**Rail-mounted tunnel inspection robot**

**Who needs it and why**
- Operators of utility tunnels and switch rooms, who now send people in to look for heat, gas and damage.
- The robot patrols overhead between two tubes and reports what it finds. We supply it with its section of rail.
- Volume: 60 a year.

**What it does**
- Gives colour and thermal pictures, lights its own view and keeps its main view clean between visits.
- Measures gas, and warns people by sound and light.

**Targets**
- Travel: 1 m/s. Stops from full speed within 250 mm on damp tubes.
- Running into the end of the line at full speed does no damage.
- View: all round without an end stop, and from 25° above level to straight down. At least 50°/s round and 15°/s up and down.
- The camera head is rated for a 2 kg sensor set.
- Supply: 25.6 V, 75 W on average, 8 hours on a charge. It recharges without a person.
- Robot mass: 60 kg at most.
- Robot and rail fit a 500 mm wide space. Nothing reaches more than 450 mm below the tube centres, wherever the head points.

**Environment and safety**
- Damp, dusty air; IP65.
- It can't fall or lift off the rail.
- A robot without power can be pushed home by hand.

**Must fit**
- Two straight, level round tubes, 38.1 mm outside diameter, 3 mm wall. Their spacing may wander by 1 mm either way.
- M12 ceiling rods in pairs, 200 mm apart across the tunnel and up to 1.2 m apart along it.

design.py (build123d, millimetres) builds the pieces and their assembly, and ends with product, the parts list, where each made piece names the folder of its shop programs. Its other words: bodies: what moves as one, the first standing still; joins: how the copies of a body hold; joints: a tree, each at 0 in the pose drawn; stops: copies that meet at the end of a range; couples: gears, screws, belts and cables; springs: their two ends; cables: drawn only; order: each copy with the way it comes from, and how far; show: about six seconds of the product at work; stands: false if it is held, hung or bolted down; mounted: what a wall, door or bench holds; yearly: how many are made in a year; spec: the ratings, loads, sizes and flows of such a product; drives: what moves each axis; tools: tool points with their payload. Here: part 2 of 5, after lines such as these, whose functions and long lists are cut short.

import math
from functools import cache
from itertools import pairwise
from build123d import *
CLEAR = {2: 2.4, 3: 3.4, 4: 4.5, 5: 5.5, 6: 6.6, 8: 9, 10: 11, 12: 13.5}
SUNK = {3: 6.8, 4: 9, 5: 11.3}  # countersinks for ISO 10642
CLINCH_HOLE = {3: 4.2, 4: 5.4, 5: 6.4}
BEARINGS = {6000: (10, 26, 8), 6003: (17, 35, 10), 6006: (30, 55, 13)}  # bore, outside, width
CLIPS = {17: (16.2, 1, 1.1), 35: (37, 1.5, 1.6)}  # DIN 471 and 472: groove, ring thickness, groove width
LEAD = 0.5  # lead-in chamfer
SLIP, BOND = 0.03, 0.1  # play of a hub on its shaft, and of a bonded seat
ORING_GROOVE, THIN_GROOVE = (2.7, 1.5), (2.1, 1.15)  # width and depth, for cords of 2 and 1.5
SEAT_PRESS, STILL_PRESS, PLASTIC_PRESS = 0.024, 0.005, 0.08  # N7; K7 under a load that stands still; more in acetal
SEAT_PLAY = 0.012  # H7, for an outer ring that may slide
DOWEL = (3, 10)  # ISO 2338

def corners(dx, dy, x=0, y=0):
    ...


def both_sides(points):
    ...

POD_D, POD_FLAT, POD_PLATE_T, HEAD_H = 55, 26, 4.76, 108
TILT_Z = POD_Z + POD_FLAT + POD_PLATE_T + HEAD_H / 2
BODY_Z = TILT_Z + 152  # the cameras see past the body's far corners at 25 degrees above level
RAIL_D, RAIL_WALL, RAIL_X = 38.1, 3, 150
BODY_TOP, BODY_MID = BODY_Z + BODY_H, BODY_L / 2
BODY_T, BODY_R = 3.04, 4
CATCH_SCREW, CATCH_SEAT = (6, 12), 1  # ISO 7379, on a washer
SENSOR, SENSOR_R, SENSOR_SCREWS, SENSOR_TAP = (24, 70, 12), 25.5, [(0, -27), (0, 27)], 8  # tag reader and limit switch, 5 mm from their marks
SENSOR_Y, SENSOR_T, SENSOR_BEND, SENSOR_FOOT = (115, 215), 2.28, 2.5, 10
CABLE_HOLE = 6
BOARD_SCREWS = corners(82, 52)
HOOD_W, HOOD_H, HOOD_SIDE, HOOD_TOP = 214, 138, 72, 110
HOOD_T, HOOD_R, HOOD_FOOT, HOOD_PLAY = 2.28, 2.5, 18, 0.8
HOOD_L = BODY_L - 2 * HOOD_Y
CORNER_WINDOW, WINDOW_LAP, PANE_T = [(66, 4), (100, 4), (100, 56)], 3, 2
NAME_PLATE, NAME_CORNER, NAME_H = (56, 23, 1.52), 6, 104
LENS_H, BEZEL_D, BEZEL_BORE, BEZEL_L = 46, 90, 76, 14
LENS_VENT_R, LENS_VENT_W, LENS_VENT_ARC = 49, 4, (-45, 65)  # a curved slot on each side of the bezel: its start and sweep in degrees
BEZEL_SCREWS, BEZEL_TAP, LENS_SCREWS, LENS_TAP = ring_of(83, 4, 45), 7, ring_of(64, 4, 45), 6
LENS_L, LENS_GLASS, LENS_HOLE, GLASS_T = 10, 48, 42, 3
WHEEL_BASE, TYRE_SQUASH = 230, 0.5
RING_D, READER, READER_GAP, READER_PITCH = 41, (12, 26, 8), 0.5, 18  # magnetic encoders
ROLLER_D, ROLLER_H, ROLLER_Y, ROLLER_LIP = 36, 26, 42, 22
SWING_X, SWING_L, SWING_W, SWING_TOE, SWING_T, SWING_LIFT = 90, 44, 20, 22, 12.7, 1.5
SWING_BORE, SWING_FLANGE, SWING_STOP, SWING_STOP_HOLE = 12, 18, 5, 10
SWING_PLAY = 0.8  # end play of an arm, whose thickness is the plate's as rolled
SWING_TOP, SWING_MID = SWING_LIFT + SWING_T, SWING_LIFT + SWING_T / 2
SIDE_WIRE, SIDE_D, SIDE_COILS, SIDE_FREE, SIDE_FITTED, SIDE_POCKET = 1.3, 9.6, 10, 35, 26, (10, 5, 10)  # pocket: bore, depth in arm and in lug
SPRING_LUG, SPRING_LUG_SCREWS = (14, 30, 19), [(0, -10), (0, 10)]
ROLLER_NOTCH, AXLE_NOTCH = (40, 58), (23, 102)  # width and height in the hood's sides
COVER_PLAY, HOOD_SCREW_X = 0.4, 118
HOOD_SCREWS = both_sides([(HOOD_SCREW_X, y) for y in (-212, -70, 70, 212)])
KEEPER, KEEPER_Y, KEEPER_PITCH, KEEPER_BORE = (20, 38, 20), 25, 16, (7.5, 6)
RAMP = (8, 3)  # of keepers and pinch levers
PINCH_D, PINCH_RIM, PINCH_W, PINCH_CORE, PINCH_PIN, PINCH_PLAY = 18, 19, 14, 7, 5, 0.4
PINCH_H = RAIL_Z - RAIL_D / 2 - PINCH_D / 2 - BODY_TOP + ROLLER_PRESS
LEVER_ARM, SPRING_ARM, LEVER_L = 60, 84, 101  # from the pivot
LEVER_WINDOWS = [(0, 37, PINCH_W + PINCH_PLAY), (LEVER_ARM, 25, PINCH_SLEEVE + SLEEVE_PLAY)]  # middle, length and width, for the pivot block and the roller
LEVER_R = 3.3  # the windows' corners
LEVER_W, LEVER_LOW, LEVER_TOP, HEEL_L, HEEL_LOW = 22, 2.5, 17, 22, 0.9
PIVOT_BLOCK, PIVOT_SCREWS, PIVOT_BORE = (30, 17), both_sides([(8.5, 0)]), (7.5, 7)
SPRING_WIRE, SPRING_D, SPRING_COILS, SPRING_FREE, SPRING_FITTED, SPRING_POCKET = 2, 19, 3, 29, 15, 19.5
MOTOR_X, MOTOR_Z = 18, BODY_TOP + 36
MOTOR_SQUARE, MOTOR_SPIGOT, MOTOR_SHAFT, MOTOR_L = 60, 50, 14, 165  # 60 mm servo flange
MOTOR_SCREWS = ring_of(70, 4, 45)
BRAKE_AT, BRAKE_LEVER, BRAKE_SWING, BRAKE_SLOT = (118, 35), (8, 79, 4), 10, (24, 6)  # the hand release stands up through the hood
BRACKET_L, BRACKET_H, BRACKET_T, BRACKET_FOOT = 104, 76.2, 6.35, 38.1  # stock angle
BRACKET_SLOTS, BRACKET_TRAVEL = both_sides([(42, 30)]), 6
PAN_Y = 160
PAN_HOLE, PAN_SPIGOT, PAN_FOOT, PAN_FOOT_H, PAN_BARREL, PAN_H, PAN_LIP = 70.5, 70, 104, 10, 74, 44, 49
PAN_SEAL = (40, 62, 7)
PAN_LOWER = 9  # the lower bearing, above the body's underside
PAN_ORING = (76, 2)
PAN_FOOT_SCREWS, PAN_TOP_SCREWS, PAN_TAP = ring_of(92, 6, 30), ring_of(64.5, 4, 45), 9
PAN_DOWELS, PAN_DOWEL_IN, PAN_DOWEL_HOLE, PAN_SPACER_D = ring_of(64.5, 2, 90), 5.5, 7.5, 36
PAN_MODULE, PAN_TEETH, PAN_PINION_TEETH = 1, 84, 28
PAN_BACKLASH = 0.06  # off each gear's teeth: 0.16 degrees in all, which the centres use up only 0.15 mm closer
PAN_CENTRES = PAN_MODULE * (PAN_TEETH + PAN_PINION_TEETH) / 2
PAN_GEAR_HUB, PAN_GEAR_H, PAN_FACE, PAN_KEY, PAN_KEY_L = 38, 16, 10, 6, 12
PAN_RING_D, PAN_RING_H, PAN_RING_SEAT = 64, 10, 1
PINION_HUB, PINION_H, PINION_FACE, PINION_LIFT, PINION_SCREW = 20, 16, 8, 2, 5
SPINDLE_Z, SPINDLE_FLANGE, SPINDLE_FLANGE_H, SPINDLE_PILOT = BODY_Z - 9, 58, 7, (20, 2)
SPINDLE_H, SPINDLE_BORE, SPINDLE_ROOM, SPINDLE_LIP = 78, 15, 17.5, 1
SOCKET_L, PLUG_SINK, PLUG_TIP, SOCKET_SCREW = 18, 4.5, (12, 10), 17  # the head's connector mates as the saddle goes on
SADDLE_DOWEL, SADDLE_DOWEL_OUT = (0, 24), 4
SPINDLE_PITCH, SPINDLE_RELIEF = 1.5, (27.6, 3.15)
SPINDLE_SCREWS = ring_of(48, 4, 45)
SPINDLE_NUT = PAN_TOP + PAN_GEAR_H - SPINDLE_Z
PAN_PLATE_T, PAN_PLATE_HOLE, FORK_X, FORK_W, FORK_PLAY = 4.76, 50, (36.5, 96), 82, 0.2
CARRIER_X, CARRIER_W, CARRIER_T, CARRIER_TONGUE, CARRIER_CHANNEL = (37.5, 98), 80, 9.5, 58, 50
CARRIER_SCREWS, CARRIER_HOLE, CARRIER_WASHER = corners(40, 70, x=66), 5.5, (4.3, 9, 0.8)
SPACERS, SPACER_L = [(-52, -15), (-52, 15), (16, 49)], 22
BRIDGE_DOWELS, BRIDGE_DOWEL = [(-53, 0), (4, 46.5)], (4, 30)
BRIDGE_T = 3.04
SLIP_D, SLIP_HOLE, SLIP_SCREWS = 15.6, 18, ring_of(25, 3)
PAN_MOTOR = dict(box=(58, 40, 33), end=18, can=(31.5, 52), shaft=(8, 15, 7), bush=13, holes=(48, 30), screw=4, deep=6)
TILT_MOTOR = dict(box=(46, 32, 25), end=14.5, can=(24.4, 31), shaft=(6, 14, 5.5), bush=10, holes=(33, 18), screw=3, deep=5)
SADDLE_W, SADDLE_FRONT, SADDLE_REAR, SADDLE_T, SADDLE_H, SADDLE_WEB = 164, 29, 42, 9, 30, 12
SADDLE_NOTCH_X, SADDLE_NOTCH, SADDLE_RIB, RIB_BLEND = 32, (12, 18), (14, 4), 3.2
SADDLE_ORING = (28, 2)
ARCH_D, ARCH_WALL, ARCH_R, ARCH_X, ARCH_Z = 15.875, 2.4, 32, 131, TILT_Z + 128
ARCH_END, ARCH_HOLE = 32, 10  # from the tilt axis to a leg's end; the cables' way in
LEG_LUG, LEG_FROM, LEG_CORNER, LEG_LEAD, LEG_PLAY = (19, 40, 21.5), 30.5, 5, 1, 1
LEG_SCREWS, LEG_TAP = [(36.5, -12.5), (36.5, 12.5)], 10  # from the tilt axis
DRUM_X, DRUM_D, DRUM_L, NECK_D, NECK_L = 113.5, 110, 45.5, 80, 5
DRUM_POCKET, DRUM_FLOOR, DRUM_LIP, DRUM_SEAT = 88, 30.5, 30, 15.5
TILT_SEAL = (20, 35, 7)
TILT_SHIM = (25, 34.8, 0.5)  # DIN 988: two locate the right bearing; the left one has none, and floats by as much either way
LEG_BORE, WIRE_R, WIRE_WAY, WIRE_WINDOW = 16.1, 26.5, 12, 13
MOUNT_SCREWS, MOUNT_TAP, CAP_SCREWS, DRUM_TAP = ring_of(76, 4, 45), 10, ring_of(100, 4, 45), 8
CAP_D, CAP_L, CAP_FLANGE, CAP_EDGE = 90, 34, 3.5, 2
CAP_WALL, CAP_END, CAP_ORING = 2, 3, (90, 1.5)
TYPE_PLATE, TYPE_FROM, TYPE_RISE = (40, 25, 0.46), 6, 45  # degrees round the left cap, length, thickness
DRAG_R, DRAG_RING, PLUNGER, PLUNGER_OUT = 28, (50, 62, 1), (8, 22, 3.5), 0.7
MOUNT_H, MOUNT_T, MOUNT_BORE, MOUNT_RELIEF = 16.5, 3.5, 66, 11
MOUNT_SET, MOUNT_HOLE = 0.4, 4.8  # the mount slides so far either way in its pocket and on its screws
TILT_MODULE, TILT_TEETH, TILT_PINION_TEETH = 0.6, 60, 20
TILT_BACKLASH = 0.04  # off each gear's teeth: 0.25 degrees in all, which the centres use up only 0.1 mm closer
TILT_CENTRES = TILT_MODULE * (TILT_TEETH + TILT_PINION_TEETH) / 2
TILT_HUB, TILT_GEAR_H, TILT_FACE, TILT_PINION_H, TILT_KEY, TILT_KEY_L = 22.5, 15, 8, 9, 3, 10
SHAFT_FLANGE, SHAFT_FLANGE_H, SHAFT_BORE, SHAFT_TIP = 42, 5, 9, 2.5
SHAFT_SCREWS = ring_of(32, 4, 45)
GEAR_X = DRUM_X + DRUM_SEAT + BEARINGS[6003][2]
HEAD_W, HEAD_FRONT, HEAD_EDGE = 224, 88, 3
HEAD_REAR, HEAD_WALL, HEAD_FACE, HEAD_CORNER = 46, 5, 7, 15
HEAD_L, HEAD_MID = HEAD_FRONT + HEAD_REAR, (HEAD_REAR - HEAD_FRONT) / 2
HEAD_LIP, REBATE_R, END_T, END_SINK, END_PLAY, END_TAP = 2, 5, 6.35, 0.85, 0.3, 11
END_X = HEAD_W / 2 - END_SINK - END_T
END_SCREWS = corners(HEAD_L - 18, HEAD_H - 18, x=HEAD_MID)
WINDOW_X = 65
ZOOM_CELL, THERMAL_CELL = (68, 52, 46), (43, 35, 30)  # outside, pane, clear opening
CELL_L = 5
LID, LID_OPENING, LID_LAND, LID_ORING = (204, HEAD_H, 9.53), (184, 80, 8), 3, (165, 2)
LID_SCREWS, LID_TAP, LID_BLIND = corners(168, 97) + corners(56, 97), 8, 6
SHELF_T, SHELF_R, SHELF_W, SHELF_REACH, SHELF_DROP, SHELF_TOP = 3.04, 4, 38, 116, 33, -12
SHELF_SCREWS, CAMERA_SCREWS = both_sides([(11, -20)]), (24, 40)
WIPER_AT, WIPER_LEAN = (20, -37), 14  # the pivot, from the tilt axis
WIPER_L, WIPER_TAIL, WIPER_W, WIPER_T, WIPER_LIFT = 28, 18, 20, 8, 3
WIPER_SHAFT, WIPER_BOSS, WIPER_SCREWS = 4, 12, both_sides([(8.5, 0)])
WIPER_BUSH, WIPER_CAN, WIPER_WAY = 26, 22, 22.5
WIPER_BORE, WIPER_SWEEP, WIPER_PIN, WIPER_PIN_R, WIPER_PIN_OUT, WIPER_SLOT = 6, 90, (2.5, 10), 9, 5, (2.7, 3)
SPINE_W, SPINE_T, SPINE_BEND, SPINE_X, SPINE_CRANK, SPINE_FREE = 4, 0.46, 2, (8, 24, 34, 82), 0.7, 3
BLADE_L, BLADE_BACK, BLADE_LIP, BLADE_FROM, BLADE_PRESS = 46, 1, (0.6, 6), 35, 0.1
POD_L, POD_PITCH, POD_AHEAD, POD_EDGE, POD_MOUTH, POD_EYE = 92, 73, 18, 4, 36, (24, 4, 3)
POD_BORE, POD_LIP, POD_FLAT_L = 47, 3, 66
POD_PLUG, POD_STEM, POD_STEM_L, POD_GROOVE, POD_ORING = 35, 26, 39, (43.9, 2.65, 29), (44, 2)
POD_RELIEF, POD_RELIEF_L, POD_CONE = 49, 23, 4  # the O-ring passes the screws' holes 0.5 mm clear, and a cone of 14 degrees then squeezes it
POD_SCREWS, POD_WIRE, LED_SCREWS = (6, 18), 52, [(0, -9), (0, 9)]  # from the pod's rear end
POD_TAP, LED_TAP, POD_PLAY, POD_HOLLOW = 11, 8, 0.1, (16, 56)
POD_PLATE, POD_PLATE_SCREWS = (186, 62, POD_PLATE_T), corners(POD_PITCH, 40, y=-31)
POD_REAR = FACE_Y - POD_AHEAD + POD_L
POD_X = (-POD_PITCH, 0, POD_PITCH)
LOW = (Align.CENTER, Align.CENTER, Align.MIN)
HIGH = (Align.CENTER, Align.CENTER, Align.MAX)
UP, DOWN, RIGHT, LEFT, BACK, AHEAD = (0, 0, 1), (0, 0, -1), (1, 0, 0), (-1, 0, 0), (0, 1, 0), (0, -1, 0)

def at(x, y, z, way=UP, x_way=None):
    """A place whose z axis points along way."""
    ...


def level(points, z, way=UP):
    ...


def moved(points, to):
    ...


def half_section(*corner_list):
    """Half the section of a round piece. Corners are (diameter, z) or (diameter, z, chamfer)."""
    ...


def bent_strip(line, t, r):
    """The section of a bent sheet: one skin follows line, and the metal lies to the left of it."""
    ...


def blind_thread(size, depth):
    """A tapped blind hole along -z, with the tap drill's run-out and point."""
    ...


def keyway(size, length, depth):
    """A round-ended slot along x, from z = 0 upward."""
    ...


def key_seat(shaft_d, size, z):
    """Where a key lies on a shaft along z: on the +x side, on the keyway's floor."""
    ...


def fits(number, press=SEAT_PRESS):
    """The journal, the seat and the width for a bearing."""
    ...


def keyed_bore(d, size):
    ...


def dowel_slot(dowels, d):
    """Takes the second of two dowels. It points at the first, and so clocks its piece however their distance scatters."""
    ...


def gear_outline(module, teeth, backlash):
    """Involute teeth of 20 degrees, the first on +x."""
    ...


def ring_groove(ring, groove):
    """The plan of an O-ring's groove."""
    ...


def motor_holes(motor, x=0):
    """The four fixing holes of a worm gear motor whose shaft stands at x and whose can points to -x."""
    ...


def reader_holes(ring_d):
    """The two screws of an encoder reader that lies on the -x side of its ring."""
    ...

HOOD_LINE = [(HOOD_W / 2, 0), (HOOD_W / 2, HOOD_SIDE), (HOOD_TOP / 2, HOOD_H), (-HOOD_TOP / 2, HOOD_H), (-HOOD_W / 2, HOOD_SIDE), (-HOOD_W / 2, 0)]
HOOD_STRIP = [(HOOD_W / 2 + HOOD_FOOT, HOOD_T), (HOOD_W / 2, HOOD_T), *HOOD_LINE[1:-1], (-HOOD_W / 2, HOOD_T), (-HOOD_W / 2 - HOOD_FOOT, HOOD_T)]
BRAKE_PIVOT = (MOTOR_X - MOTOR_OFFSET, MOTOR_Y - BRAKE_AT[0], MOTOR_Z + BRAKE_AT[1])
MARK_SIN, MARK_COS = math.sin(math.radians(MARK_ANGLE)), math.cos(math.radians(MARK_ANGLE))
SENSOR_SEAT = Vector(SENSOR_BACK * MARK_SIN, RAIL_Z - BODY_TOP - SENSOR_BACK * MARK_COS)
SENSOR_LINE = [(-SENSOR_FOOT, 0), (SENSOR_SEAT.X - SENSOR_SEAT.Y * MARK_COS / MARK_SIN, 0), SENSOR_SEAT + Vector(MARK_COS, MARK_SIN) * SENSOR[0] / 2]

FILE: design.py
def make_arm_pivot():
    journal, top = SWING_BORE - 2 * SLIP, SWING_TOP + SWING_PLAY
    with BuildPart() as pivot:
        revolve(half_section((CLEAR[6], 0), (SWING_FLANGE, 0), (SWING_FLANGE, SWING_LIFT), (journal, SWING_LIFT), (journal, top, LEAD), (CLEAR[6], top)), Axis.Z)
    return pivot.part


def make_spring_lug():
    with BuildPart() as lug:
        Box(*SPRING_LUG, align=LOW)
        with Locations(SPRING_LUG_SCREWS):
            Hole(CLEAR[4] / 2)
        with Locations(at(SPRING_LUG[0] / 2, 0, SWING_MID, RIGHT)):
            Hole(SIDE_POCKET[0] / 2, SIDE_POCKET[2])
    return lug.part


def coil(d, wire, length):
    with BuildPart() as spring:
        Cylinder(d / 2, length, align=LOW)
        Hole(d / 2 - wire)
    return spring.part


def make_roller_spring():
    """4.4 N/mm."""
    return coil(SIDE_D, SIDE_WIRE, SIDE_FITTED)


def make_sensor_bracket():
    """Turns a sensor's face to the tube's axis, which lies over x = 0."""
    with BuildPart() as bracket:
        with BuildSketch(Plane.XZ):
            add(bent_strip(SENSOR_LINE, SENSOR_T, SENSOR_BEND))
        extrude(amount=SENSOR[1] / 2, both=True)
        with Locations(at(0, 0, 0, DOWN), at(SENSOR_SEAT.X, 0, SENSOR_SEAT.Y, (MARK_SIN, 0, -MARK_COS), (MARK_COS, 0, MARK_SIN))):
            with Locations(SENSOR_SCREWS):
                Hole(CLEAR[4] / 2, SENSOR_T)
    return bracket.part


def make_keeper():
    """Stands 1 mm under the tube, so that the wheels can't lift off."""
    width, length, high = KEEPER
    side = [(length / 2, 0), (length / 2, high - RAMP[1]), (length / 2 - RAMP[0], high)]
    with BuildPart() as keeper:
        with BuildSketch(Plane.YZ):
            Polygon(*side, *[(-y, z) for y, z in side[::-1]], align=None)
        extrude(amount=width / 2, both=True)
        with Locations(level([(0, -KEEPER_PITCH / 2), (0, KEEPER_PITCH / 2)], high)):
            CounterBoreHole(CLEAR[4] / 2, KEEPER_BORE[0] / 2, KEEPER_BORE[1])
    return keeper.part


def lever_window(middle, length, width):
    with BuildSketch() as window:
        with Locations((middle, 0)):
            RectangleRounded(length, width, LEVER_R)
    return window.sketch


def make_pinch_lever():
    """Lies along x from its pivot, with the spring beyond the roller; z = 0 lies on the deck. The heel and a web between the windows tie its cheeks together.
    Off the rail the heel stops it, with its back still lower than the tube."""
    with BuildPart() as lever:
        with BuildSketch(Plane.XZ):
            Polygon((-HEEL_L, HEEL_LOW), (4 - HEEL_L, HEEL_LOW), (14 - HEEL_L, LEVER_LOW), (LEVER_L, LEVER_LOW), (LEVER_L, LEVER_TOP - RAMP[1]),
                    (LEVER_L - RAMP[0], LEVER_TOP), (-HEEL_L, LEVER_TOP), align=None)
        extrude(amount=LEVER_W / 2, both=True)
        for window in LEVER_WINDOWS:
            extrude(lever_window(*window), LEVER_TOP, mode=Mode.SUBTRACT)
        with Locations([at(x, 0, PINCH_H, BACK) for x in (0, LEVER_ARM)]):
            Hole((PINCH_PIN - SEAT_PRESS) / 2)
        with Locations((SPRING_ARM, 0)):
            Cylinder(SPRING_POCKET / 2, SPRING_FITTED, align=LOW, mode=Mode.SUBTRACT)
    return lever.part


def make_pivot_block():
    with BuildPart() as block:
        Box(PIVOT_BLOCK[0], PINCH_W, PIVOT_BLOCK[1], align=LOW)
        with Locations(at(0, 0, PINCH_H, BACK)):
            Hole((PINCH_PIN + SLIP) / 2)
        with Locations(level(PIVOT_SCREWS, PIVOT_BLOCK[1])):
            CounterBoreHole(CLEAR[4] / 2, PIVOT_BORE[0] / 2, PIVOT_BORE[1])
    return block.part


def make_pinch_spring():
    """9.5 N/mm."""
    return coil(SPRING_D, SPRING_WIRE, SPRING_FITTED)


def make_motor_bracket():
    with BuildPart() as bracket:
        Box(BRACKET_L, BRACKET_H, BRACKET_T, align=(Align.CENTER, Align.MIN, Align.MIN))
        Box(BRACKET_L, BRACKET_T, BRACKET_FOOT, align=(Align.CENTER, Align.MIN, Align.MIN))
        with Locations((0, MOTOR_Z - BODY_TOP)):
            Hole((MOTOR_SPIGOT + SLIP) / 2)
            with Locations(MOTOR_SCREWS):
                Hole(CLEAR[5] / 2)
        with BuildSketch(Plane.XZ):  # slots, to tighten the belt
            with Locations(BRACKET_SLOTS):
                SlotCenterToCenter(BRACKET_TRAVEL, CLEAR[6])
        extrude(amount=-BRACKET_T, mode=Mode.SUBTRACT)
    return bracket.part


def make_hood():
    slope = Vector(HOOD_LINE[2]) - Vector(HOOD_LINE[1])
    reach = (AXLE_NOTCH[1] - HOOD_SIDE) / slope.normalized().Y
    with BuildPart() as hood:
        with BuildSketch(Plane.XZ):
            add(bent_strip(HOOD_STRIP, HOOD_T, HOOD_R))
        extrude(amount=HOOD_L / 2 - HOOD_T, both=True)
        with BuildSketch(Plane.YZ):  # notches for the guide rollers and the axles
            with Locations(both_sides([(BODY_MID - ROLLER_Y, 0)])):
                RectangleRounded(ROLLER_NOTCH[0], 2 * ROLLER_NOTCH[1], 6)
            with Locations(both_sides([(WHEEL_BASE / 2, 0)])):
                Rectangle(AXLE_NOTCH[0], 2 * HOOD_SIDE + 8)
        extrude(amount=HOOD_W, both=True, mode=Mode.SUBTRACT)
        for side in (-1, 1):
            shoulder = Plane((side * HOOD_W / 2, 0, HOOD_SIDE), x_dir=(side * slope.X, 0, slope.Y), z_dir=(side * slope.Y, 0, -slope.X))
            with BuildSketch(shoulder):
                with Locations((0, -WHEEL_BASE / 2), (0, WHEEL_BASE / 2)):
                    SlotOverall(2 * reach, AXLE_NOTCH[0])
            extrude(amount=2 * HOOD_T, both=True, mode=Mode.SUBTRACT)
        with BuildSketch(Plane.XY.offset(HOOD_H)):  # the brake's release lever
            with Locations((BRAKE_PIVOT[0], BRAKE_PIVOT[1] - BODY_MID + BRAKE_SLOT[0] / 4)):
                RectangleRounded(*BRAKE_SLOT[::-1], 1)
        extrude(amount=-HOOD_T, mode=Mode.SUBTRACT)
        with Locations(level(HOOD_SCREWS, HOOD_T)):
            Hole(CLEAR[4] / 2, HOOD_T)
    return hood.part


def make_notch_cover():
    """Shuts a notch of the hood below the axle, so that no finger reaches the belt."""
    with BuildPart() as cover:
        with BuildSketch(Plane.XZ):
            add(bent_strip(HOOD_STRIP[:3], HOOD_T, HOOD_R))
        extrude(amount=AXLE_NOTCH[0] / 2 - COVER_PLAY, both=True)
        with Locations((HOOD_SCREW_X, 0, HOOD_T)):
            Hole(CLEAR[4] / 2, HOOD_T)
    return cover.part


def hood_outline():
    with BuildSketch() as outline:
        Polygon(*HOOD_LINE, align=None)
        fillet(outline.vertices().sort_by(Axis.Y)[2:], HOOD_R + HOOD_T)
    return outline.sketch


def make_hood_front():
    with BuildPart() as front:
        extrude(hood_outline(), HOOD_T)
        with BuildSketch() as windows:
            Polygon(*CORNER_WINDOW, align=None)
            fillet(windows.vertices(), 1)
            with BuildLine(mode=Mode.PRIVATE) as vent:
                CenterArc((0, LENS_H), LENS_VENT_R, *LENS_VENT_ARC)
            SlotArc(vent.wire(), LENS_VENT_W)
            mirror(about=Plane.YZ)
        extrude(amount=HOOD_T, both=True, mode=Mode.SUBTRACT)
        with Locations((0, LENS_H)):
            Hole(LENS_HOLE / 2)
            with Locations(BEZEL_SCREWS + LENS_SCREWS):
                Hole(CLEAR[3] / 2)
    return front.part


def make_hood_rear():
    with BuildPart() as rear:
        extrude(hood_outline(), HOOD_T)
    return rear.part


def make_corner_window():
    with BuildPart() as pane:
        with BuildSketch():
            Polygon(*CORNER_WINDOW, align=None)
            offset(amount=WINDOW_LAP)
        extrude(amount=PANE_T)
    return pane.part


def make_name_plate():
    with BuildPart() as plate:
        with BuildSketch() as outline:
            Rectangle(*NAME_PLATE[:2])
            chamfer(outline.vertices().group_by(Axis.Y)[0], NAME_CORNER)
            fillet(outline.vertices(), 2)
        extrude(amount=NAME_PLATE[2])
    return plate.part


def make_lens_bezel():
    with BuildPart() as bezel:
        revolve(half_section((BEZEL_BORE, 0, LEAD), (BEZEL_D, 0), (BEZEL_D, BEZEL_L), (BEZEL_BORE, BEZEL_L, 1)), Axis.Z)
        fillet(bezel.edges().group_by(Axis.Z)[-1].sort_by(SortBy.RADIUS)[-1], 4)
        with Locations(level(BEZEL_SCREWS, 0, DOWN)):
            add(blind_thread(3, BEZEL_TAP), mode=Mode.SUBTRACT)
    return bezel.part


def make_lens_ring():
    seat = LENS_L - GLASS_T - 1
    with BuildPart() as ring:
        revolve(half_section((LENS_HOLE, 0), (BEZEL_BORE - 0.2, 0, LEAD), (BEZEL_BORE - 0.2, LENS_L, LEAD), (LENS_GLASS + 0.2, LENS_L, 1), (LENS_GLASS + 0.2, seat), (LENS_HOLE, seat)), Axis.Z)
        with Locations(level(LENS_SCREWS, 0, DOWN)):
            add(blind_thread(3, LENS_TAP), mode=Mode.SUBTRACT)
    return ring.part


# ================================================================ pan stage
PAN_MOTOR_HOLES = [(PAN_CENTRES - x, y) for x, y in motor_holes(PAN_MOTOR)]
SPINDLE_KEY_Z = SPINDLE_NUT - PAN_GEAR_H / 2 - 1.5
PAN_SPACER_L = PAN_H - PAN_LOWER - 2 * BEARINGS[6006][2]


def make_pan_housing():
    _, seat, width = fits(6006)
    with BuildPart() as housing:
        revolve(half_section((PAN_SEAL[1], 0, LEAD), (PAN_SPIGOT, 0, LEAD), (PAN_SPIGOT, BODY_T), (PAN_FOOT, BODY_T), (PAN_FOOT, PAN_FOOT_H, LEAD), (PAN_BARREL, PAN_FOOT_H),
                             (PAN_BARREL, PAN_H, LEAD), (seat, PAN_H, LEAD), (seat, PAN_H - width), (PAN_LIP, PAN_H - width), (PAN_LIP, PAN_LOWER + width),
                             (seat, PAN_LOWER + width), (seat, PAN_SEAL[2] + LEAD, LEAD), (PAN_SEAL[1], PAN_SEAL[2] + LEAD)), Axis.Z)
        with BuildSketch(Plane.XY.offset(BODY_T)):
            add(ring_groove(PAN_ORING, ORING_GROOVE))
        extrude(amount=ORING_GROOVE[1], mode=Mode.SUBTRACT)
        with Locations(PAN_FOOT_SCREWS):
            Hole(5 / 2)
        with Locations(level(PAN_TOP_SCREWS, PAN_H)):
            add(blind_thread(4, PAN_TAP), mode=Mode.SUBTRACT)
        with Locations(level(PAN_DOWELS, PAN_H)):
            add(turned((0, 0), (0, -PAN_DOWEL_HOLE - 0.3 * DOWEL[0]), (DOWEL[0] - SEAT_PRESS, -PAN_DOWEL_HOLE), (DOWEL[0] - SEAT_PRESS, 0)), mode=Mode.SUBTRACT)
    return housing.part


def make_pan_spacer():
    """As long as the land between the outer rings: the lock nut clamps gear and inner rings, and not the balls."""
    with BuildPart() as spacer:
        Cylinder(PAN_SPACER_D / 2, PAN_SPACER_L, align=LOW)
        Hole((BEARINGS[6006][0] + BOND) / 2)
    return spacer.part


def make_pan_spindle():
    journal, thread, shoulder = fits(6006)[0], BEARINGS[6006][0], BODY_Z + PAN_LOWER - SPINDLE_Z
    (pilot, pilot_h), (relief, relief_w) = SPINDLE_PILOT, SPINDLE_RELIEF
    with BuildPart() as spindle:
        revolve(half_section((SPINDLE_BORE, -pilot_h, LEAD), (pilot - SLIP, -pilot_h, LEAD), (pilot - SLIP, 0), (SPINDLE_FLANGE, 0, LEAD), (SPINDLE_FLANGE, SPINDLE_FLANGE_H, LEAD),
                             (PAN_SEAL[0], SPINDLE_FLANGE_H), (PAN_SEAL[0], shoulder, 1.2), (journal, shoulder), (journal, SPINDLE_NUT - relief_w), (relief, SPINDLE_NUT - relief_w),
                             (relief, SPINDLE_NUT), (thread, SPINDLE_NUT), (thread, SPINDLE_H, 1), (SPINDLE_ROOM, SPINDLE_H, LEAD), (SPINDLE_ROOM, SPINDLE_LIP),
                             (SPINDLE_BORE, SPINDLE_LIP)), Axis.Z)
        with Locations(SPINDLE_SCREWS):
            Hole(5 / 2)
        extrude(dowel_slot([(0, 0), SADDLE_DOWEL], DOWEL[0]), SPINDLE_FLANGE_H, mode=Mode.SUBTRACT)  # the pilot centres the saddle, whose dowel only clocks it
        with Locations(at(SPINDLE_FLANGE / 2, 0, SPINDLE_FLANGE_H / 2, RIGHT)):  # set screw, which clocks and holds the socket
            CounterBoreHole(3 / 2, CLEAR[3] / 2, SPINDLE_FLANGE / 2 - SOCKET_SCREW, SPINDLE_FLANGE / 2)
        with Locations(key_seat(thread, PAN_KEY, SPINDLE_KEY_Z)):
            add(keyway(PAN_KEY, PAN_KEY_L, PAN_KEY), mode=Mode.SUBTRACT)
    return spindle.part


def make_pan_gear():
    with BuildPart() as gear:
        Cylinder(PAN_GEAR_HUB / 2, PAN_GEAR_H, align=LOW)
        with BuildSketch(Plane.XY.offset(PAN_GEAR_H - PAN_FACE)):
            add(gear_outline(PAN_MODULE, PAN_TEETH, PAN_BACKLASH))
        extrude(amount=PAN_FACE + PAN_RING_SEAT)
        with Locations((0, 0, PAN_GEAR_H)):  # seat of the encoder ring and the lock nut
            Cylinder(PAN_RING_D / 2 + 0.05, PAN_RING_SEAT, align=LOW, mode=Mode.SUBTRACT)
        extrude(keyed_bore(BEARINGS[6006][0] + SLIP, PAN_KEY), PAN_GEAR_H, mode=Mode.SUBTRACT)
    return gear.part


def make_pan_pinion():
    with BuildPart() as pinion:
        with BuildSketch(Plane.XY.offset(PINION_H)):
            add(gear_outline(PAN_MODULE, PAN_PINION_TEETH, PAN_BACKLASH))
        extrude(amount=-PINION_FACE)
        Cylinder(PINION_HUB / 2, PINION_H, align=LOW)
        shoulder = pinion.edges().filter_by(GeomType.CIRCLE).group_by(Axis.Z)[1]
        fillet(shoulder.sort_by(SortBy.LENGTH)[-1], 0.8)
        Hole((PAN_MOTOR["shaft"][0] + SLIP) / 2)
        with Locations(at(0, 0, PINION_SCREW, RIGHT)):  # set screw on the shaft's flat
            Cylinder(4 / 2, PINION_HUB, align=LOW, mode=Mode.SUBTRACT)
    return pinion.part


def make_pan_motor_plate():
    """Carries the bridge and, in its fork, the motor's carrier; it holds the upper bearing in its seat."""
    (root, tip), outer, inner = FORK_X, FORK_W / 2, CARRIER_TONGUE / 2 + FORK_PLAY
    with BuildPart() as plate:
        with BuildSketch() as outline:
            Polygon((-60, -23), (-26, -outer), (tip, -outer), (tip, -inner), (root, -inner), (root, inner), (tip, inner), (tip, outer),
                    (root, outer), (24, 57), (6, 57), (-26, 37), (-60, 23), align=None)
            fillet(outline.vertices(), 3)
        extrude(amount=PAN_PLATE_T)
        Hole(PAN_PLATE_HOLE / 2)
        with Locations(level(PAN_TOP_SCREWS, PAN_PLATE_T)):
            CounterSinkHole(CLEAR[4] / 2, SUNK[4] / 2, counter_sink_angle=90)
        for d, spots in ((4, SPACERS + CARRIER_SCREWS), (DOWEL[0] + SLIP, PAN_DOWELS[:1]), (BRIDGE_DOWEL[0] - SEAT_PRESS, BRIDGE_DOWELS)):
            with Locations(spots):
                Hole(d / 2)
        extrude(dowel_slot(PAN_DOWELS, DOWEL[0]), PAN_PLATE_T, mode=Mode.SUBTRACT)
    return plate.part


def carrier_outline(width):
    with BuildSketch() as outline:
        with Locations((CARRIER_X[0], 0)):
            RectangleRounded(CARRIER_X[1] - CARRIER_X[0], width, 4, align=(Align.MIN, Align.CENTER))
    return outline.sketch


def make_pan_motor_carrier():
    """It is slid up until the teeth wedge, backed off 0.15 by a feeler at its nose, and screwed tight. Drawn back 7 mm, it lifts out with motor and pinion."""
    with BuildPart() as carrier:
        extrude(carrier_outline(CARRIER_TONGUE), PAN_PLATE_T)
        with BuildSketch(Plane.XY.offset(PAN_PLATE_T)):
            add(carrier_outline(CARRIER_W))
            Rectangle(2 * CARRIER_X[1], CARRIER_CHANNEL, mode=Mode.SUBTRACT)  # the large gear passes between the ears
        extrude(amount=CARRIER_T - PAN_PLATE_T)
        with Locations((PAN_CENTRES, 0)):
            Hole(PINION_HUB / 2 + LEAD)
        with Locations(level(PAN_MOTOR_HOLES, PAN_PLATE_T)):
            CounterSinkHole(CLEAR[4] / 2, SUNK[4] / 2, counter_sink_angle=90)
        with Locations(CARRIER_SCREWS):
            Hole(CARRIER_HOLE / 2)
    return carrier.part

def make_slip_ring_bridge():
    with BuildPart() as bridge:
        with BuildSketch() as outline:
            Polygon((-59, -22), (19, -22), (24, 56), (10, 56), (-59, 22), align=None)
            fillet(outline.vertices(), 6)
        extrude(amount=BRIDGE_T)
        Hole(SLIP_HOLE / 2)  # the head's socket passes it on the slip ring's leads
        for d, spots in ((CLEAR[4], SPACERS), (BRIDGE_DOWEL[0] + SLIP, BRIDGE_DOWELS[:1]), (3, SLIP_SCREWS + reader_holes(PAN_RING_D))):
            with Locations(spots):
                Hole(d / 2)
        extrude(dowel_slot(BRIDGE_DOWELS, BRIDGE_DOWEL[0]), BRIDGE_T, mode=Mode.SUBTRACT)
    return bridge.part


# ================================================================ yoke
LEG_Z = ARCH_X - DRUM_X  # along a drum
DRUM_SHOULDER, DRUM_CLIP = DRUM_SEAT - TILT_SHIM[2], GEAR_X - DRUM_X + TILT_SHIM[2]
TILT_MOTOR_HOLES = [(y, -x) for x, y in motor_holes(TILT_MOTOR, TILT_CENTRES)]
TILT_BUSH_HOLE = TILT_MOTOR["bush"] + 0.1
SHAFT_KEY_Z = GEAR_X + TILT_GEAR_H / 2 - END_X


def make_saddle():
    """Its top face, pilot, O-ring groove and the holes for screws and dowel are cut after the arch is welded in."""
    with BuildPart() as saddle:
        with BuildSketch() as outline:
            with Locations((0, (SADDLE_REAR - SADDLE_FRONT) / 2)):
                RectangleRounded(SADDLE_W, SADDLE_FRONT + SADDLE_REAR, 3)
            with Locations(both_sides([(SADDLE_NOTCH_X, -SADDLE_FRONT)])):  # they let the torch reach the tube
                SlotOverall(2 * SADDLE_NOTCH[1], SADDLE_NOTCH[0], rotation=90, mode=Mode.SUBTRACT)
        extrude(amount=-SADDLE_H)
        with BuildSketch(Plane.XY.offset(-SADDLE_T)) as step:  # it leaves the web, with a rib in its middle
            with Locations((0, SADDLE_REAR - SADDLE_WEB)):
                Rectangle(2 * SADDLE_W, SADDLE_W, align=(Align.CENTER, Align.MAX))
                Rectangle(*SADDLE_RIB, align=(Align.CENTER, Align.MAX), mode=Mode.SUBTRACT)
            fillet(step.vertices().group_by(Axis.Y)[-1], RIB_BLEND)
        extrude(amount=-SADDLE_H, mode=Mode.SUBTRACT)
        with Locations(at(0, 0, ARCH_Z - SPINDLE_Z, RIGHT)):  # bed of the arch
            Cylinder(ARCH_D / 2, SADDLE_W, mode=Mode.SUBTRACT)
        CounterBoreHole(ARCH_HOLE / 2, SPINDLE_PILOT[0] / 2, SPINDLE_PILOT[1] + LEAD)
        Hole(SPINDLE_BORE / 2, PLUG_SINK)
        with Locations(SADDLE_DOWEL):
            Hole((DOWEL[0] - SEAT_PRESS) / 2)
        extrude(ring_groove(SADDLE_ORING, ORING_GROOVE), -ORING_GROOVE[1], mode=Mode.SUBTRACT)
        with Locations(level(SPINDLE_SCREWS, -SADDLE_T, DOWN)):
            CounterSinkHole(CLEAR[5] / 2, SUNK[5] / 2, counter_sink_angle=90)
    return saddle.part


def make_arch():
    """Carries the drums, and the cables inside it."""
    drop = ARCH_Z - TILT_Z - ARCH_END
    with BuildPart() as arch:
        with BuildLine(Plane.XZ):
            FilletPolyline((-ARCH_X, -drop), (-ARCH_X, 0), (ARCH_X, 0), (ARCH_X, -drop), radius=ARCH_R)
        with BuildSketch(Plane((-ARCH_X, 0, -drop))):
            Circle(ARCH_D / 2)
            Circle(ARCH_D / 2 - ARCH_WALL, mode=Mode.SUBTRACT)
        sweep()
        Cylinder(ARCH_HOLE / 2, ARCH_D, align=LOW, mode=Mode.SUBTRACT)
    return arch.part


def lug_outline(stock=0):
    """stock: what is left on the drum's side, +x, until the yoke is welded."""
    thick, wide, _ = LEG_LUG
    half = [(-thick / 2, wide / 2 - LEG_CORNER), (LEG_CORNER - thick / 2, wide / 2), (thick / 2 - LEG_CORNER, wide / 2), (thick / 2 + stock, wide / 2 - LEG_CORNER - stock)]
    with BuildSketch() as outline:
        Polygon(*[(x, -y) for x, y in half], *half[::-1], align=None)
    return outline.sketch


def make_arch_lug():
    """Welded round a leg, which runs along z."""
    with BuildPart() as lug:
        extrude(lug_outline(), LEG_LUG[2])
        chamfer(lug.edges().group_by(Axis.Z)[0], LEG_LEAD)
        Hole(LEG_BORE / 2)
        with Locations([at(LEG_LUG[0] / 2, y, z - LEG_FROM, RIGHT) for z, y in LEG_SCREWS]):
            add(blind_thread(4, LEG_TAP), mode=Mode.SUBTRACT)
    return lug.part


def lug_pocket():
    """About the leg's axis; the lug bears on its +y wall, and has play on the others."""
    with BuildSketch() as pocket:
        with Locations((0, -LEG_PLAY / 2)):
            RectangleRounded(LEG_LUG[1] + 2 * LEG_PLAY, LEG_LUG[0] + LEG_PLAY, LEG_CORNER)
    return pocket.sketch


def make_drum():
    """Its axis is z, pointing away from the head; the arch enters along x."""
    seat = fits(6003, -SEAT_PLAY)[1]
    groove, _, groove_w = CLIPS[round(seat)]
    shoulder, clip, seal = DRUM_SHOULDER, DRUM_CLIP, TILT_SEAL[2] + LEAD
    with BuildPart() as drum:
        revolve(half_section((TILT_SEAL[1], 0, LEAD), (NECK_D, 0, LEAD), (NECK_D, NECK_L), (DRUM_D, NECK_L, 1), (DRUM_D, DRUM_L), (DRUM_POCKET, DRUM_L, LEAD),
                             (DRUM_POCKET, DRUM_FLOOR), (seat, DRUM_FLOOR, LEAD), (seat, clip + groove_w), (groove, clip + groove_w), (groove, clip), (seat, clip),
                             (seat, shoulder), (DRUM_LIP, shoulder), (DRUM_LIP, seal), (TILT_SEAL[1], seal)), Axis.Z)
        with BuildSketch(Plane(at(LEG_FROM - LEG_PLAY, 0, LEG_Z, RIGHT))):
            add(lug_pocket())
        extrude(amount=DRUM_D / 2, mode=Mode.SUBTRACT)
        with Locations(at(WIRE_R, 0, LEG_Z, RIGHT)):
            Cylinder(WIRE_WAY / 2, LEG_FROM - WIRE_R, align=LOW, mode=Mode.SUBTRACT)
        with Locations((WIRE_R, 0, LEG_Z - WIRE_WAY / 2 - LEAD)):
            Cylinder(WIRE_WINDOW / 2, DRUM_FLOOR, align=LOW, mode=Mode.SUBTRACT)
        with Locations(level(LEG_SCREWS, DRUM_FLOOR)):
            CounterSinkHole(CLEAR[4] / 2, SUNK[4] / 2, DRUM_FLOOR - LEG_Z, counter_sink_angle=90)
        with Locations(level(MOUNT_SCREWS, DRUM_FLOOR)):
            add(blind_thread(4, MOUNT_TAP), mode=Mode.SUBTRACT)
        with Locations(level(reader_holes(RING_D), DRUM_FLOOR), level(CAP_SCREWS, DRUM_L)):
            add(blind_thread(3, DRUM_TAP), mode=Mode.SUBTRACT)
        with Locations(at(-DRAG_R, 0, 0, DOWN)):
            add(blind_thread(*PLUNGER[:2]), mode=Mode.SUBTRACT)
    return drum.part


def make_drum_cap():
    bore = CAP_D - 2 * CAP_WALL
    with BuildPart() as cap:
        revolve(half_section((bore, 0, LEAD), (DRUM_D, 0), (DRUM_D, CAP_FLANGE, LEAD), (CAP_D, CAP_FLANGE), (CAP_D, CAP_L), (0, CAP_L), (0, CAP_L - CAP_END), (bore, CAP_L - CAP_END)), Axis.Z)
        fillet(cap.edges().group_by(Axis.Z)[-1], CAP_EDGE)
        extrude(ring_groove(CAP_ORING, THIN_GROOVE), THIN_GROOVE[1], mode=Mode.SUBTRACT)
        with Locations(level(CAP_SCREWS, CAP_FLANGE)):
            CounterSinkHole(CLEAR[3] / 2, SUNK[3] / 2, counter_sink_angle=90)
    return cap.part


def make_type_plate():
    """Rolled to the cap, whose axis is z."""
    sweep_angle, length, thickness = TYPE_PLATE
    with BuildPart() as plate:
        with BuildSketch(Plane.XZ):
            with Locations((CAP_D / 2, 0)):
                Rectangle(thickness, length, align=(Align.MIN, Align.MIN))
        revolve(axis=Axis.Z, revolution_arc=sweep_angle)
    return plate.part


def make_tilt_motor_mount():
    """A cup in the drum's pocket; the gears run inside it. It is slid along +y until the teeth wedge, backed off 0.1 by a feeler at its rim, and screwed tight."""
    outside = DRUM_POCKET - 2 * MOUNT_SET
    with BuildPart() as mount:
        revolve(half_section((MOUNT_BORE, 0, LEAD), (outside, 0, 1), (outside, MOUNT_H, 2.2), (0, MOUNT_H), (0, MOUNT_H - MOUNT_T), (MOUNT_BORE, MOUNT_H - MOUNT_T)), Axis.Z)
        with Locations(MOUNT_SCREWS):
            Hole(MOUNT_HOLE / 2)
        with Locations((0, -TILT_CENTRES)):
            Hole(TILT_BUSH_HOLE / 2)
        with Locations((WIRE_R, 0)):
            Hole(CABLE_HOLE / 2)
        with Locations(level(TILT_MOTOR_HOLES, MOUNT_H - MOUNT_T, DOWN)):
            Cylinder(MOUNT_RELIEF / 2, MOUNT_H, align=LOW, mode=Mode.SUBTRACT)  # the wall gives way to the screws
            CounterSinkHole(CLEAR[3] / 2, SUNK[3] / 2, counter_sink_angle=90)
    return mount.part


def make_tilt_shaft():
    journal = fits(6003)[0]
    groove, _, width = CLIPS[round(journal)]
    shoulder, clip = DRUM_X + DRUM_SEAT - END_X, GEAR_X + TILT_GEAR_H - END_X
    with BuildPart() as shaft:
        revolve(half_section((SHAFT_BORE, -SHAFT_FLANGE_H, LEAD), (SHAFT_FLANGE, -SHAFT_FLANGE_H, LEAD), (SHAFT_FLANGE, 0), (TILT_SEAL[0], 0), (TILT_SEAL[0], shoulder, LEAD),
                             (journal, shoulder), (journal, clip), (groove, clip), (groove, clip + width), (journal, clip + width), (journal, clip + SHAFT_TIP, LEAD),
                             (SHAFT_BORE, clip + SHAFT_TIP, LEAD)), Axis.Z)
        with Locations(SHAFT_SCREWS):
            Hole(4 / 2)
        with Locations(key_seat(round(journal), TILT_KEY, SHAFT_KEY_Z)):
            add(keyway(TILT_KEY, TILT_KEY_L, TILT_KEY), mode=Mode.SUBTRACT)
    return shaft.part


def make_tilt_gear():
    with BuildPart() as gear:
        Cylinder(TILT_HUB / 2, TILT_GEAR_H, align=LOW)
        with BuildSketch(Plane.XY.offset(TILT_GEAR_H)):
            add(gear_outline(TILT_MODULE, TILT_TEETH, TILT_BACKLASH))
        extrude(amount=-TILT_FACE)
        extrude(keyed_bore(BEARINGS[6003][0] + SLIP, TILT_KEY), TILT_GEAR_H, mode=Mode.SUBTRACT)
    return gear.part


def flatted(d, over_flat):
    """A round with a flat on its +x side."""
    with BuildSketch() as shape:
        Circle(d / 2)
        with Locations((over_flat - d / 2, 0)):
            Rectangle(d, d, align=(Align.MIN, Align.CENTER), mode=Mode.SUBTRACT)
    return shape.sketch


def make_tilt_pinion():
    d, _, over_flat = TILT_MOTOR["shaft"]
    with BuildPart() as pinion:
        extrude(gear_outline(TILT_MODULE, TILT_PINION_TEETH, TILT_BACKLASH), TILT_PINION_H)
        extrude(flatted(d + SLIP, over_flat + SLIP), TILT_PINION_H, mode=Mode.SUBTRACT)
    return pinion.part


# ================================================================ head
# Housing and end plates: z is the tilt axis, x points to the rear and y up.
WINDOWS = ((WINDOW_X, ZOOM_CELL), (-WINDOW_X, THERMAL_CELL))
POD_WIRE_Y = POD_REAR - POD_WIRE - PAN_Y
POD_PLATE_TAPS = [(x, POD_REAR - PAN_Y + y) for x, y in POD_PLATE_SCREWS]
SHELF_LINE = [(-SHELF_REACH, -SHELF_DROP - SHELF_T), (0, -SHELF_DROP - SHELF_T), (0, SHELF_TOP)]
CAMERA_HOLES = corners(*CAMERA_SCREWS, y=-CAMERA_SCREWS[1] / 2)
LID_TAPS = BOARD_SCREWS + [spot for x, _ in WINDOWS for spot in moved(SHELF_SCREWS, (x, 0))]
PIN_LEAN = math.radians(WIPER_SWEEP / 2 - WIPER_LEAN)
WIPER_PIN_AT = (-WIPER_PIN_R * math.sin(PIN_LEAN), -WIPER_PIN_R * math.cos(PIN_LEAN))
SPINE_LOW = BLADE_BACK + BLADE_LIP[1] - BLADE_PRESS - WIPER_LIFT
SPINE_LINE = list(zip(SPINE_X, (SPINE_LOW + SPINE_CRANK, SPINE_LOW + SPINE_CRANK, SPINE_LOW, SPINE_LOW)))
SPINE_BED = (SPINE_X[0] - 1, SPINE_LOW + SPINE_CRANK + SPINE_T)  # where the step under the fin begins, and its height


def head_room():
    with BuildSketch() as room:
        with Locations((HEAD_MID + (HEAD_FACE - HEAD_WALL) / 2, 0)):
            Rectangle(HEAD_L - HEAD_FACE - HEAD_WALL, HEAD_H - 2 * HEAD_WALL)
        chamfer(room.vertices(), HEAD_CORNER)
        fillet(room.vertices(), 3)
    return room.sketch


def head_section():
    """An extrusion of the maker's own: its die, spread over 180 housings, costs less than welding and dressing a tight box."""
    with BuildSketch() as section:
        with Locations((HEAD_MID, 0)):
            RectangleRounded(HEAD_L, HEAD_H, HEAD_EDGE)
        add(head_room(), mode=Mode.SUBTRACT)
    return section.sketch


def rebate(play=0):
    with BuildSketch() as outline:
        with Locations((HEAD_MID, 0)):
            RectangleRounded(HEAD_L - 2 * (HEAD_LIP + play), HEAD_H - 2 * (HEAD_LIP + play), REBATE_R)
    return outline.sketch


def lid_opening(wider=0):
    width, high, corner = LID_OPENING
    with BuildSketch() as opening:
        RectangleRounded(width + 2 * wider, high + 2 * wider, corner + wider)
    return opening.sketch


def make_camera_housing():
    rear = Plane(at(HEAD_REAR, 0, 0, RIGHT, DOWN))
    with BuildPart() as housing:
        extrude(head_section(), HEAD_W / 2, both=True)
        for way in (UP, DOWN):
            with BuildSketch(Plane(at(0, 0, way[2] * END_X, way))):
                add(rebate())
            extrude(amount=HEAD_W / 2 - END_X, mode=Mode.SUBTRACT)
            with Locations(level(END_SCREWS, way[2] * END_X, way)):
                add(blind_thread(4, END_TAP), mode=Mode.SUBTRACT)
        for z, (cell, pane, _) in WINDOWS:
            with Locations(at(-HEAD_FRONT, 0, z, LEFT)):
                CounterBoreHole(pane / 2, cell / 2, CELL_L, HEAD_FACE)
        with Locations(at(-HEAD_FRONT, WIPER_AT[1], WIPER_AT[0], LEFT)):
            CounterBoreHole(WIPER_WAY / 2, WIPER_BUSH / 2, CELL_L, HEAD_FACE + HEAD_CORNER)
        with Locations([at(POD_WIRE_Y, -HEAD_H / 2, x, AHEAD) for x in POD_X]):
            Hole(CABLE_HOLE / 2, HEAD_CORNER)
        with Locations([at(y, -HEAD_H / 2, x, AHEAD) for x, y in POD_PLATE_TAPS]):
            Hole(4 / 2, HEAD_CORNER)
        with BuildSketch(rear):
            add(lid_opening())
        extrude(amount=-HEAD_CORNER, mode=Mode.SUBTRACT)
        with BuildSketch(rear):  # O-ring groove
            add(lid_opening(LID_LAND + ORING_GROOVE[0] / 2))
            add(lid_opening(LID_LAND - ORING_GROOVE[0] / 2), mode=Mode.SUBTRACT)
        extrude(amount=-ORING_GROOVE[1], mode=Mode.SUBTRACT)
        with Locations([at(HEAD_REAR, y, x, RIGHT) for x, y in LID_SCREWS]):
            add(blind_thread(4, LID_TAP), mode=Mode.SUBTRACT)
    return housing.part


def make_head_lid():
    """Carries both cameras and the board out of the housing, and balances the head on its axis. z = 0 is its inner face."""
    with BuildPart() as lid:
        with BuildSketch():
            RectangleRounded(*LID[:2], 6)
        extrude(amount=-LID[2])
        with Locations(LID_SCREWS):
            Hole(CLEAR[4] / 2)
        with Locations(LID_TAPS):
            add(blind_thread(3, LID_BLIND), mode=Mode.SUBTRACT)
    return lid.part


def make_end_plate():
    with BuildPart() as plate:
        extrude(rebate(END_PLAY), END_T)
        Hole((TILT_SEAL[0] + SLIP) / 2)
        with Locations(level(END_SCREWS + SHAFT_SCREWS, END_T)):
            CounterSinkHole(CLEAR[4] / 2, SUNK[4] / 2, counter_sink_angle=90)
    return plate.part


def make_camera_bracket():
    """Its leg lies against the lid at x = 0; z = 0 is the height of the tilt axis."""
    with BuildPart() as bracket:
        with BuildSketch(Plane.XZ):
            add(bent_strip(SHELF_LINE, SHELF_T, SHELF_R))
        extrude(amount=SHELF_W / 2, both=True)
        with Locations([at(0, y, z, RIGHT) for y, z in SHELF_SCREWS]):
            Hole(CLEAR[3] / 2, SHELF_T)
        with BuildSketch(Plane.XY.offset(-SHELF_DROP)):  # slots, to aim both cameras at one target
            with Locations([(HEAD_MID - HEAD_REAR + y, x) for x, y in CAMERA_HOLES]):
                SlotCenterToCenter(2, CLEAR[3], rotation=90)
        extrude(amount=-SHELF_T, mode=Mode.SUBTRACT)
    return bracket.part


def window_cell(outside, pane, opening):
    """Bonded in flush with the face, and the pane flush in it, so that the wiper passes."""
    with BuildPart() as cell:
        revolve(half_section((opening, -CELL_L), (outside - BOND, -CELL_L, LEAD), (outside - BOND, 0), (pane + 0.2, 0), (pane + 0.2, -GLASS_T), (opening, -GLASS_T)), Axis.Z)
    return cell.part


def make_zoom_cell():
    return window_cell(*ZOOM_CELL)


def make_thermal_cell():
    return window_cell(*THERMAL_CELL)


def make_wiper_bush():
    """Carries the wiper's motor and seal; z = 0 lies on the motor."""
    seat, shoulder = WIPER_BUSH - BOND, HEAD_FACE - CELL_L
    with BuildPart() as bush:
        revolve(half_section((WIPER_BOSS, 0), (WIPER_CAN, 0), (WIPER_CAN, shoulder), (seat, shoulder, LEAD), (seat, HEAD_FACE), (WIPER_BOSS, HEAD_FACE, 0.3)), Axis.Z)
        with Locations(WIPER_SCREWS):
            Hole(CLEAR[2] / 2)
        with Locations(WIPER_PIN_AT):
            Hole((WIPER_PIN[0] - SEAT_PRESS) / 2)
    return bush.part


def wiper_slot():
    """Its ends meet the bush's pin at park, where the wiper finds its zero, and at the end of the sweep."""
    sweep_angle = WIPER_SWEEP - math.degrees((WIPER_SLOT[0] - WIPER_PIN[0]) / WIPER_PIN_R)
    with BuildSketch() as slot:
        with BuildLine() as middle:
            CenterArc((0, 0), WIPER_PIN_R, 180 - sweep_angle / 2, sweep_angle)
        SlotArc(middle.wire(), WIPER_SLOT[0])
    return slot.sketch


def make_wiper_arm():
    """A fin along x; z = 0 is its side toward the glass."""
    half = WIPER_W / 2
    with BuildPart() as arm:
        with BuildSketch() as outline:
            with BuildLine():
                ThreePointArc((-WIPER_TAIL, -half), (WIPER_L / 2, -0.58 * half), (WIPER_L, -2.2))
                ThreePointArc((WIPER_L, -2.2), (WIPER_L + 1.6, 0), (WIPER_L, 2.2))
                ThreePointArc((WIPER_L, 2.2), (WIPER_L / 2, 0.58 * half), (-WIPER_TAIL, half))
                Line((-WIPER_TAIL, half), (-WIPER_TAIL, -half))
            make_face()
            fillet(outline.vertices().group_by(Axis.X)[0], 6)
        extrude(amount=WIPER_T)
        Cylinder((WIPER_SHAFT + SLIP) / 2, WIPER_BORE, align=LOW, mode=Mode.SUBTRACT)  # it bottoms on the shaft's end
        with Locations(at(0, 0, WIPER_BORE / 2, AHEAD)):  # set screw on the shaft's flat
            Cylinder(3 / 2, WIPER_W, align=LOW, mode=Mode.SUBTRACT)
        extrude(wiper_slot(), WIPER_SLOT[1], mode=Mode.SUBTRACT)
        with Locations((SPINE_BED[0], 0)):
            Box(WIPER_L, WIPER_W, SPINE_BED[1], align=(Align.MIN, Align.CENTER, Align.MIN), mode=Mode.SUBTRACT)
    return arm.part


def make_wiper_spine():
    with BuildPart() as spine:
        with BuildSketch(Plane.XZ):
            add(bent_strip(SPINE_LINE, SPINE_T, SPINE_BEND))
        extrude(amount=SPINE_W / 2, both=True)
    return spine.part


def make_pod_plate():
    """y = 0 lies over the pods' rear ends."""
    with BuildPart() as plate:
        with BuildSketch():
            RectangleRounded(*POD_PLATE[:2], 8, align=(Align.CENTER, Align.MAX))
        extrude(amount=POD_PLATE[2])
        with Locations(POD_PLATE_SCREWS):
            Hole(CLEAR[4] / 2)
        with Locations([(x, -POD_WIRE) for x in POD_X]):
            Hole(CABLE_HOLE / 2)
        with Locations([(x, -y, POD_PLATE[2]) for x in POD_X for y in POD_SCREWS]):
            CounterSinkHole(CLEAR[4] / 2, SUNK[4] / 2, counter_sink_angle=90)
    return plate.part


def make_pod_shell():
    """z points ahead from the rear end, x up."""
    with BuildPart() as shell:
        revolve(half_section((POD_RELIEF, 0, LEAD), (POD_D, 0, LEAD), (POD_D, POD_L), (POD_MOUTH, POD_L, LEAD), (POD_MOUTH, POD_L - POD_LIP), (POD_BORE, POD_L - POD_LIP),
                             (POD_BORE, POD_RELIEF_L + POD_CONE), (POD_RELIEF, POD_RELIEF_L)), Axis.Z)
        fillet(shell.edges().group_by(Axis.Z)[-1].sort_by(SortBy.RADIUS)[-1], POD_EDGE)
        with Locations((POD_FLAT, 0, 0)):
            Box(POD_D, POD_D, POD_FLAT_L, align=(Align.MIN, Align.CENTER, Align.MIN), mode=Mode.SUBTRACT)
        with Locations([at(POD_FLAT, 0, z, RIGHT) for z in POD_SCREWS]):
            Hole(CLEAR[4] / 2, POD_D / 4)
        with Locations(at(POD_FLAT, 0, POD_WIRE, RIGHT)):
            Hole(CABLE_HOLE / 2, POD_D / 4)
    return shell.part


def make_pod_core():
    """Plug and heat sink: the lamp is screwed to its stem."""
    plug, (groove, width, z), top = POD_BORE - POD_PLAY, POD_GROOVE, POD_PLUG + POD_STEM_L
    collar, step = POD_RELIEF - POD_PLAY, POD_RELIEF_L - LEAD
    with BuildPart() as core:
        revolve(half_section((0, 0), (collar, 0, LEAD), (collar, step, LEAD), (plug, step), (plug, z), (groove, z), (groove, z + width), (plug, z + width), (plug, POD_PLUG, 1),
                             (POD_STEM, POD_PLUG), (POD_STEM, top, LEAD), (0, top)), Axis.Z)
        Cylinder(POD_HOLLOW[0] / 2, POD_HOLLOW[1], align=LOW, mode=Mode.SUBTRACT)
        with Locations([at(collar / 2, 0, z, RIGHT) for z in POD_SCREWS]):
            add(blind_thread(4, POD_TAP), mode=Mode.SUBTRACT)
        with Locations(level(LED_SCREWS, top)):
            add(blind_thread(3, LED_TAP), mode=Mode.SUBTRACT)
    return core.part


def make_pod_window():
    with BuildPart() as window:
        Cylinder(POD_BORE / 2 - 0.5, GLASS_T, align=HIGH)
    return window.part


def make_pod_eye():
    """Shades the daylight sensor from the infrared ring round it."""
    with BuildPart() as eye:
        revolve(half_section((POD_EYE[1], 0), (POD_EYE[0], 0), (POD_EYE[0], POD_EYE[2], LEAD), (POD_EYE[1], POD_EYE[2])), Axis.Z)
    return eye.part


# ================================================================ standard parts
HEX_KEY = {2: 1.5, 3: 2.5, 4: 3, 5: 4, 6: 5, 10: 8}
CAP_HEAD = {2: 3.8, 3: 5.5, 4: 7, 5: 8.5, 6: 10, 10: 16}
BUTTON_HEAD = {3: 5.7, 4: 7.6, 5: 9.5, 6: 10.5, 8: 14}
CLIP_SHAPES = {17: (3.8, 2.3, 1.7, 3.4, 3.3), 35: (5.4, 3.4, 2.5, None, 6.8)}  # lug height, back, plier hole, lug width, gap


def turned(*corner_list):
    with BuildPart() as part:
        revolve(half_section(*corner_list), Axis.Z)
    return part.part


def screw(d, length, head, key, deep):
    """head: its outline from the shank outward and up."""
    with BuildPart() as part:
        revolve(half_section((0, -length), (d, -length, 0.1 * d), *head, (0, head[-1][1])), Axis.Z)
        with BuildSketch(Plane.XY.offset(head[-1][1])):
            RegularPolygon(key / 2, 6, major_radius=False)
        extrude(amount=-deep, mode=Mode.SUBTRACT)
    return part.part


@cache
def make_fastener(name):
    """ISO 4762, 7380, 10642 and 4026 screws, by their names."""
    standard, size = name.split()[:2]
    d, length = (int(v) for v in size[1:].split("x"))
    small_key = {3: 2, 4: 2.5, 5: 3, 6: 4, 8: 5}.get(d)
    if standard == "ISO4762":
        return screw(d, length, [(d, 0), (CAP_HEAD[d], 0), (CAP_HEAD[d], d, 0.08 * d)], HEX_KEY[d], 0.55 * d)
    if standard == "ISO7380":
        head = BUTTON_HEAD[d]
        return screw(d, length, [(d, 0), (head, 0), (head, 0.08 * d), (0.9 * head, 0.24 * d), (0.7 * head, 0.43 * d), (0.48 * head, 0.55 * d)], small_key, 0.33 * d)
    if standard == "ISO10642":
        return screw(d, length, [(d, -0.62 * d), (2.24 * d, 0)], small_key, 0.44 * d)
    return screw(d, length, [(d, 0)], d / 2, 0.4 * length)


def make_nut(d, flats, high):
    with BuildPart() as nut:
        with BuildSketch():
            RegularPolygon(flats / 2, 6, major_radius=False)
            Circle(d / 2, mode=Mode.SUBTRACT)
        extrude(amount=high)
    return nut.part


def make_ring(bore, outside, high):
    return turned((bore, 0), (outside, 0), (outside, high), (bore, high))


def make_clinch_nut(d):
    body = {4: 7.9, 5: 8.7}[d]
    return turned((d, -0.9), (CLINCH_HOLE[d], -0.9), (CLINCH_HOLE[d], 0), (body, 0), (body, 2), (d, 2))


def make_inner_ring(number):
    d, outside, width = BEARINGS[number]
    return make_ring(d, d + 0.32 * (outside - d), width)


def make_outer_ring(number):
    d, outside, width = BEARINGS[number]
    shield, land = d + 0.33 * (outside - d), d + 0.68 * (outside - d)
    return turned((shield, 0.3), (land, 0.3), (land, 0), (outside, 0), (outside, width), (land, width), (land, width - 0.3), (shield, width - 0.3))


def make_lip_seal(d, outside, width):
    """Its air side lies on z = 0."""
    room = outside - d
    return turned((d + 0.2 * room, 0), (outside, 0, 0.4), (outside, width, 0.4), (d + 0.75 * room, width), (d + 0.75 * room, 0.3 * width), (d + 0.35 * room, 0.3 * width),
                  (d + 0.35 * room, 0.95 * width), (d + 0.2 * room, 0.95 * width), (d, 0.72 * width), (d + 0.2 * room, 0.3 * width))


def make_o_ring(bore, cord):
    with BuildPart() as ring:
        Torus((bore + cord) / 2, cord / 2)
    return ring.part


def make_lid_ring():
    """An O-ring as it lies in the groove round the housing's opening."""
    with BuildPart() as ring:
        with BuildSketch(Plane.XZ.shift_origin((LID_OPENING[0] / 2 + LID_LAND, 0, 0))):
            Circle(LID_ORING[1] / 2)
        sweep(path=lid_opening(LID_LAND).wire())
    return ring.part


def make_pin(d, length):
    return turned((0, 0), (d, 0, 0.3), (d, length, 0.3), (0, length))


def make_shoulder_screw():
    """ISO 7379; its shoulder seats on z = 0."""
    d, length = CATCH_SCREW
    return screw(5, 9.5, [(5, 0), (d, 0), (d, length), (10, length), (10, length + 4.5, 0.4)], 3, 2.5)


def make_rail_mark(width, length, thickness):
    """Bent to the tube, whose axis is z."""
    with BuildPart() as mark:
        with BuildSketch():
            Circle(RAIL_D / 2 + thickness)
            Circle(RAIL_D / 2, mode=Mode.SUBTRACT)
            Rectangle(RAIL_D, width, align=(Align.MIN, Align.CENTER), mode=Mode.INTERSECT)
        extrude(amount=length / 2, both=True)
    return mark.part


def make_shaft_circlip(size):
    inner, (lug, back, hole, wide, gap) = CLIPS[size][0] / 2, CLIP_SHAPES[size]
    across = gap / 2 + wide / 2
    with BuildPart() as clip:
        with BuildSketch() as flat:
            with Locations((0, 0.2 * back)):
                Circle(inner + 0.8 * back)
            with Locations(both_sides([(across, -0.6 * inner)])):
                Rectangle(wide, inner + lug, align=(Align.CENTER, Align.MAX))
            Circle(inner + lug, mode=Mode.INTERSECT)
            Circle(inner, mode=Mode.SUBTRACT)
            Rectangle(gap, inner + 2 * lug, align=(Align.CENTER, Align.MAX), mode=Mode.SUBTRACT)
            fillet(flat.vertices(), 0.15 * back)
            with Locations(both_sides([(across, -math.sqrt((inner + lug - hole) ** 2 - across**2))])):
                Circle(hole / 2, mode=Mode.SUBTRACT)
        extrude(amount=CLIPS[size][1])
    return clip.part
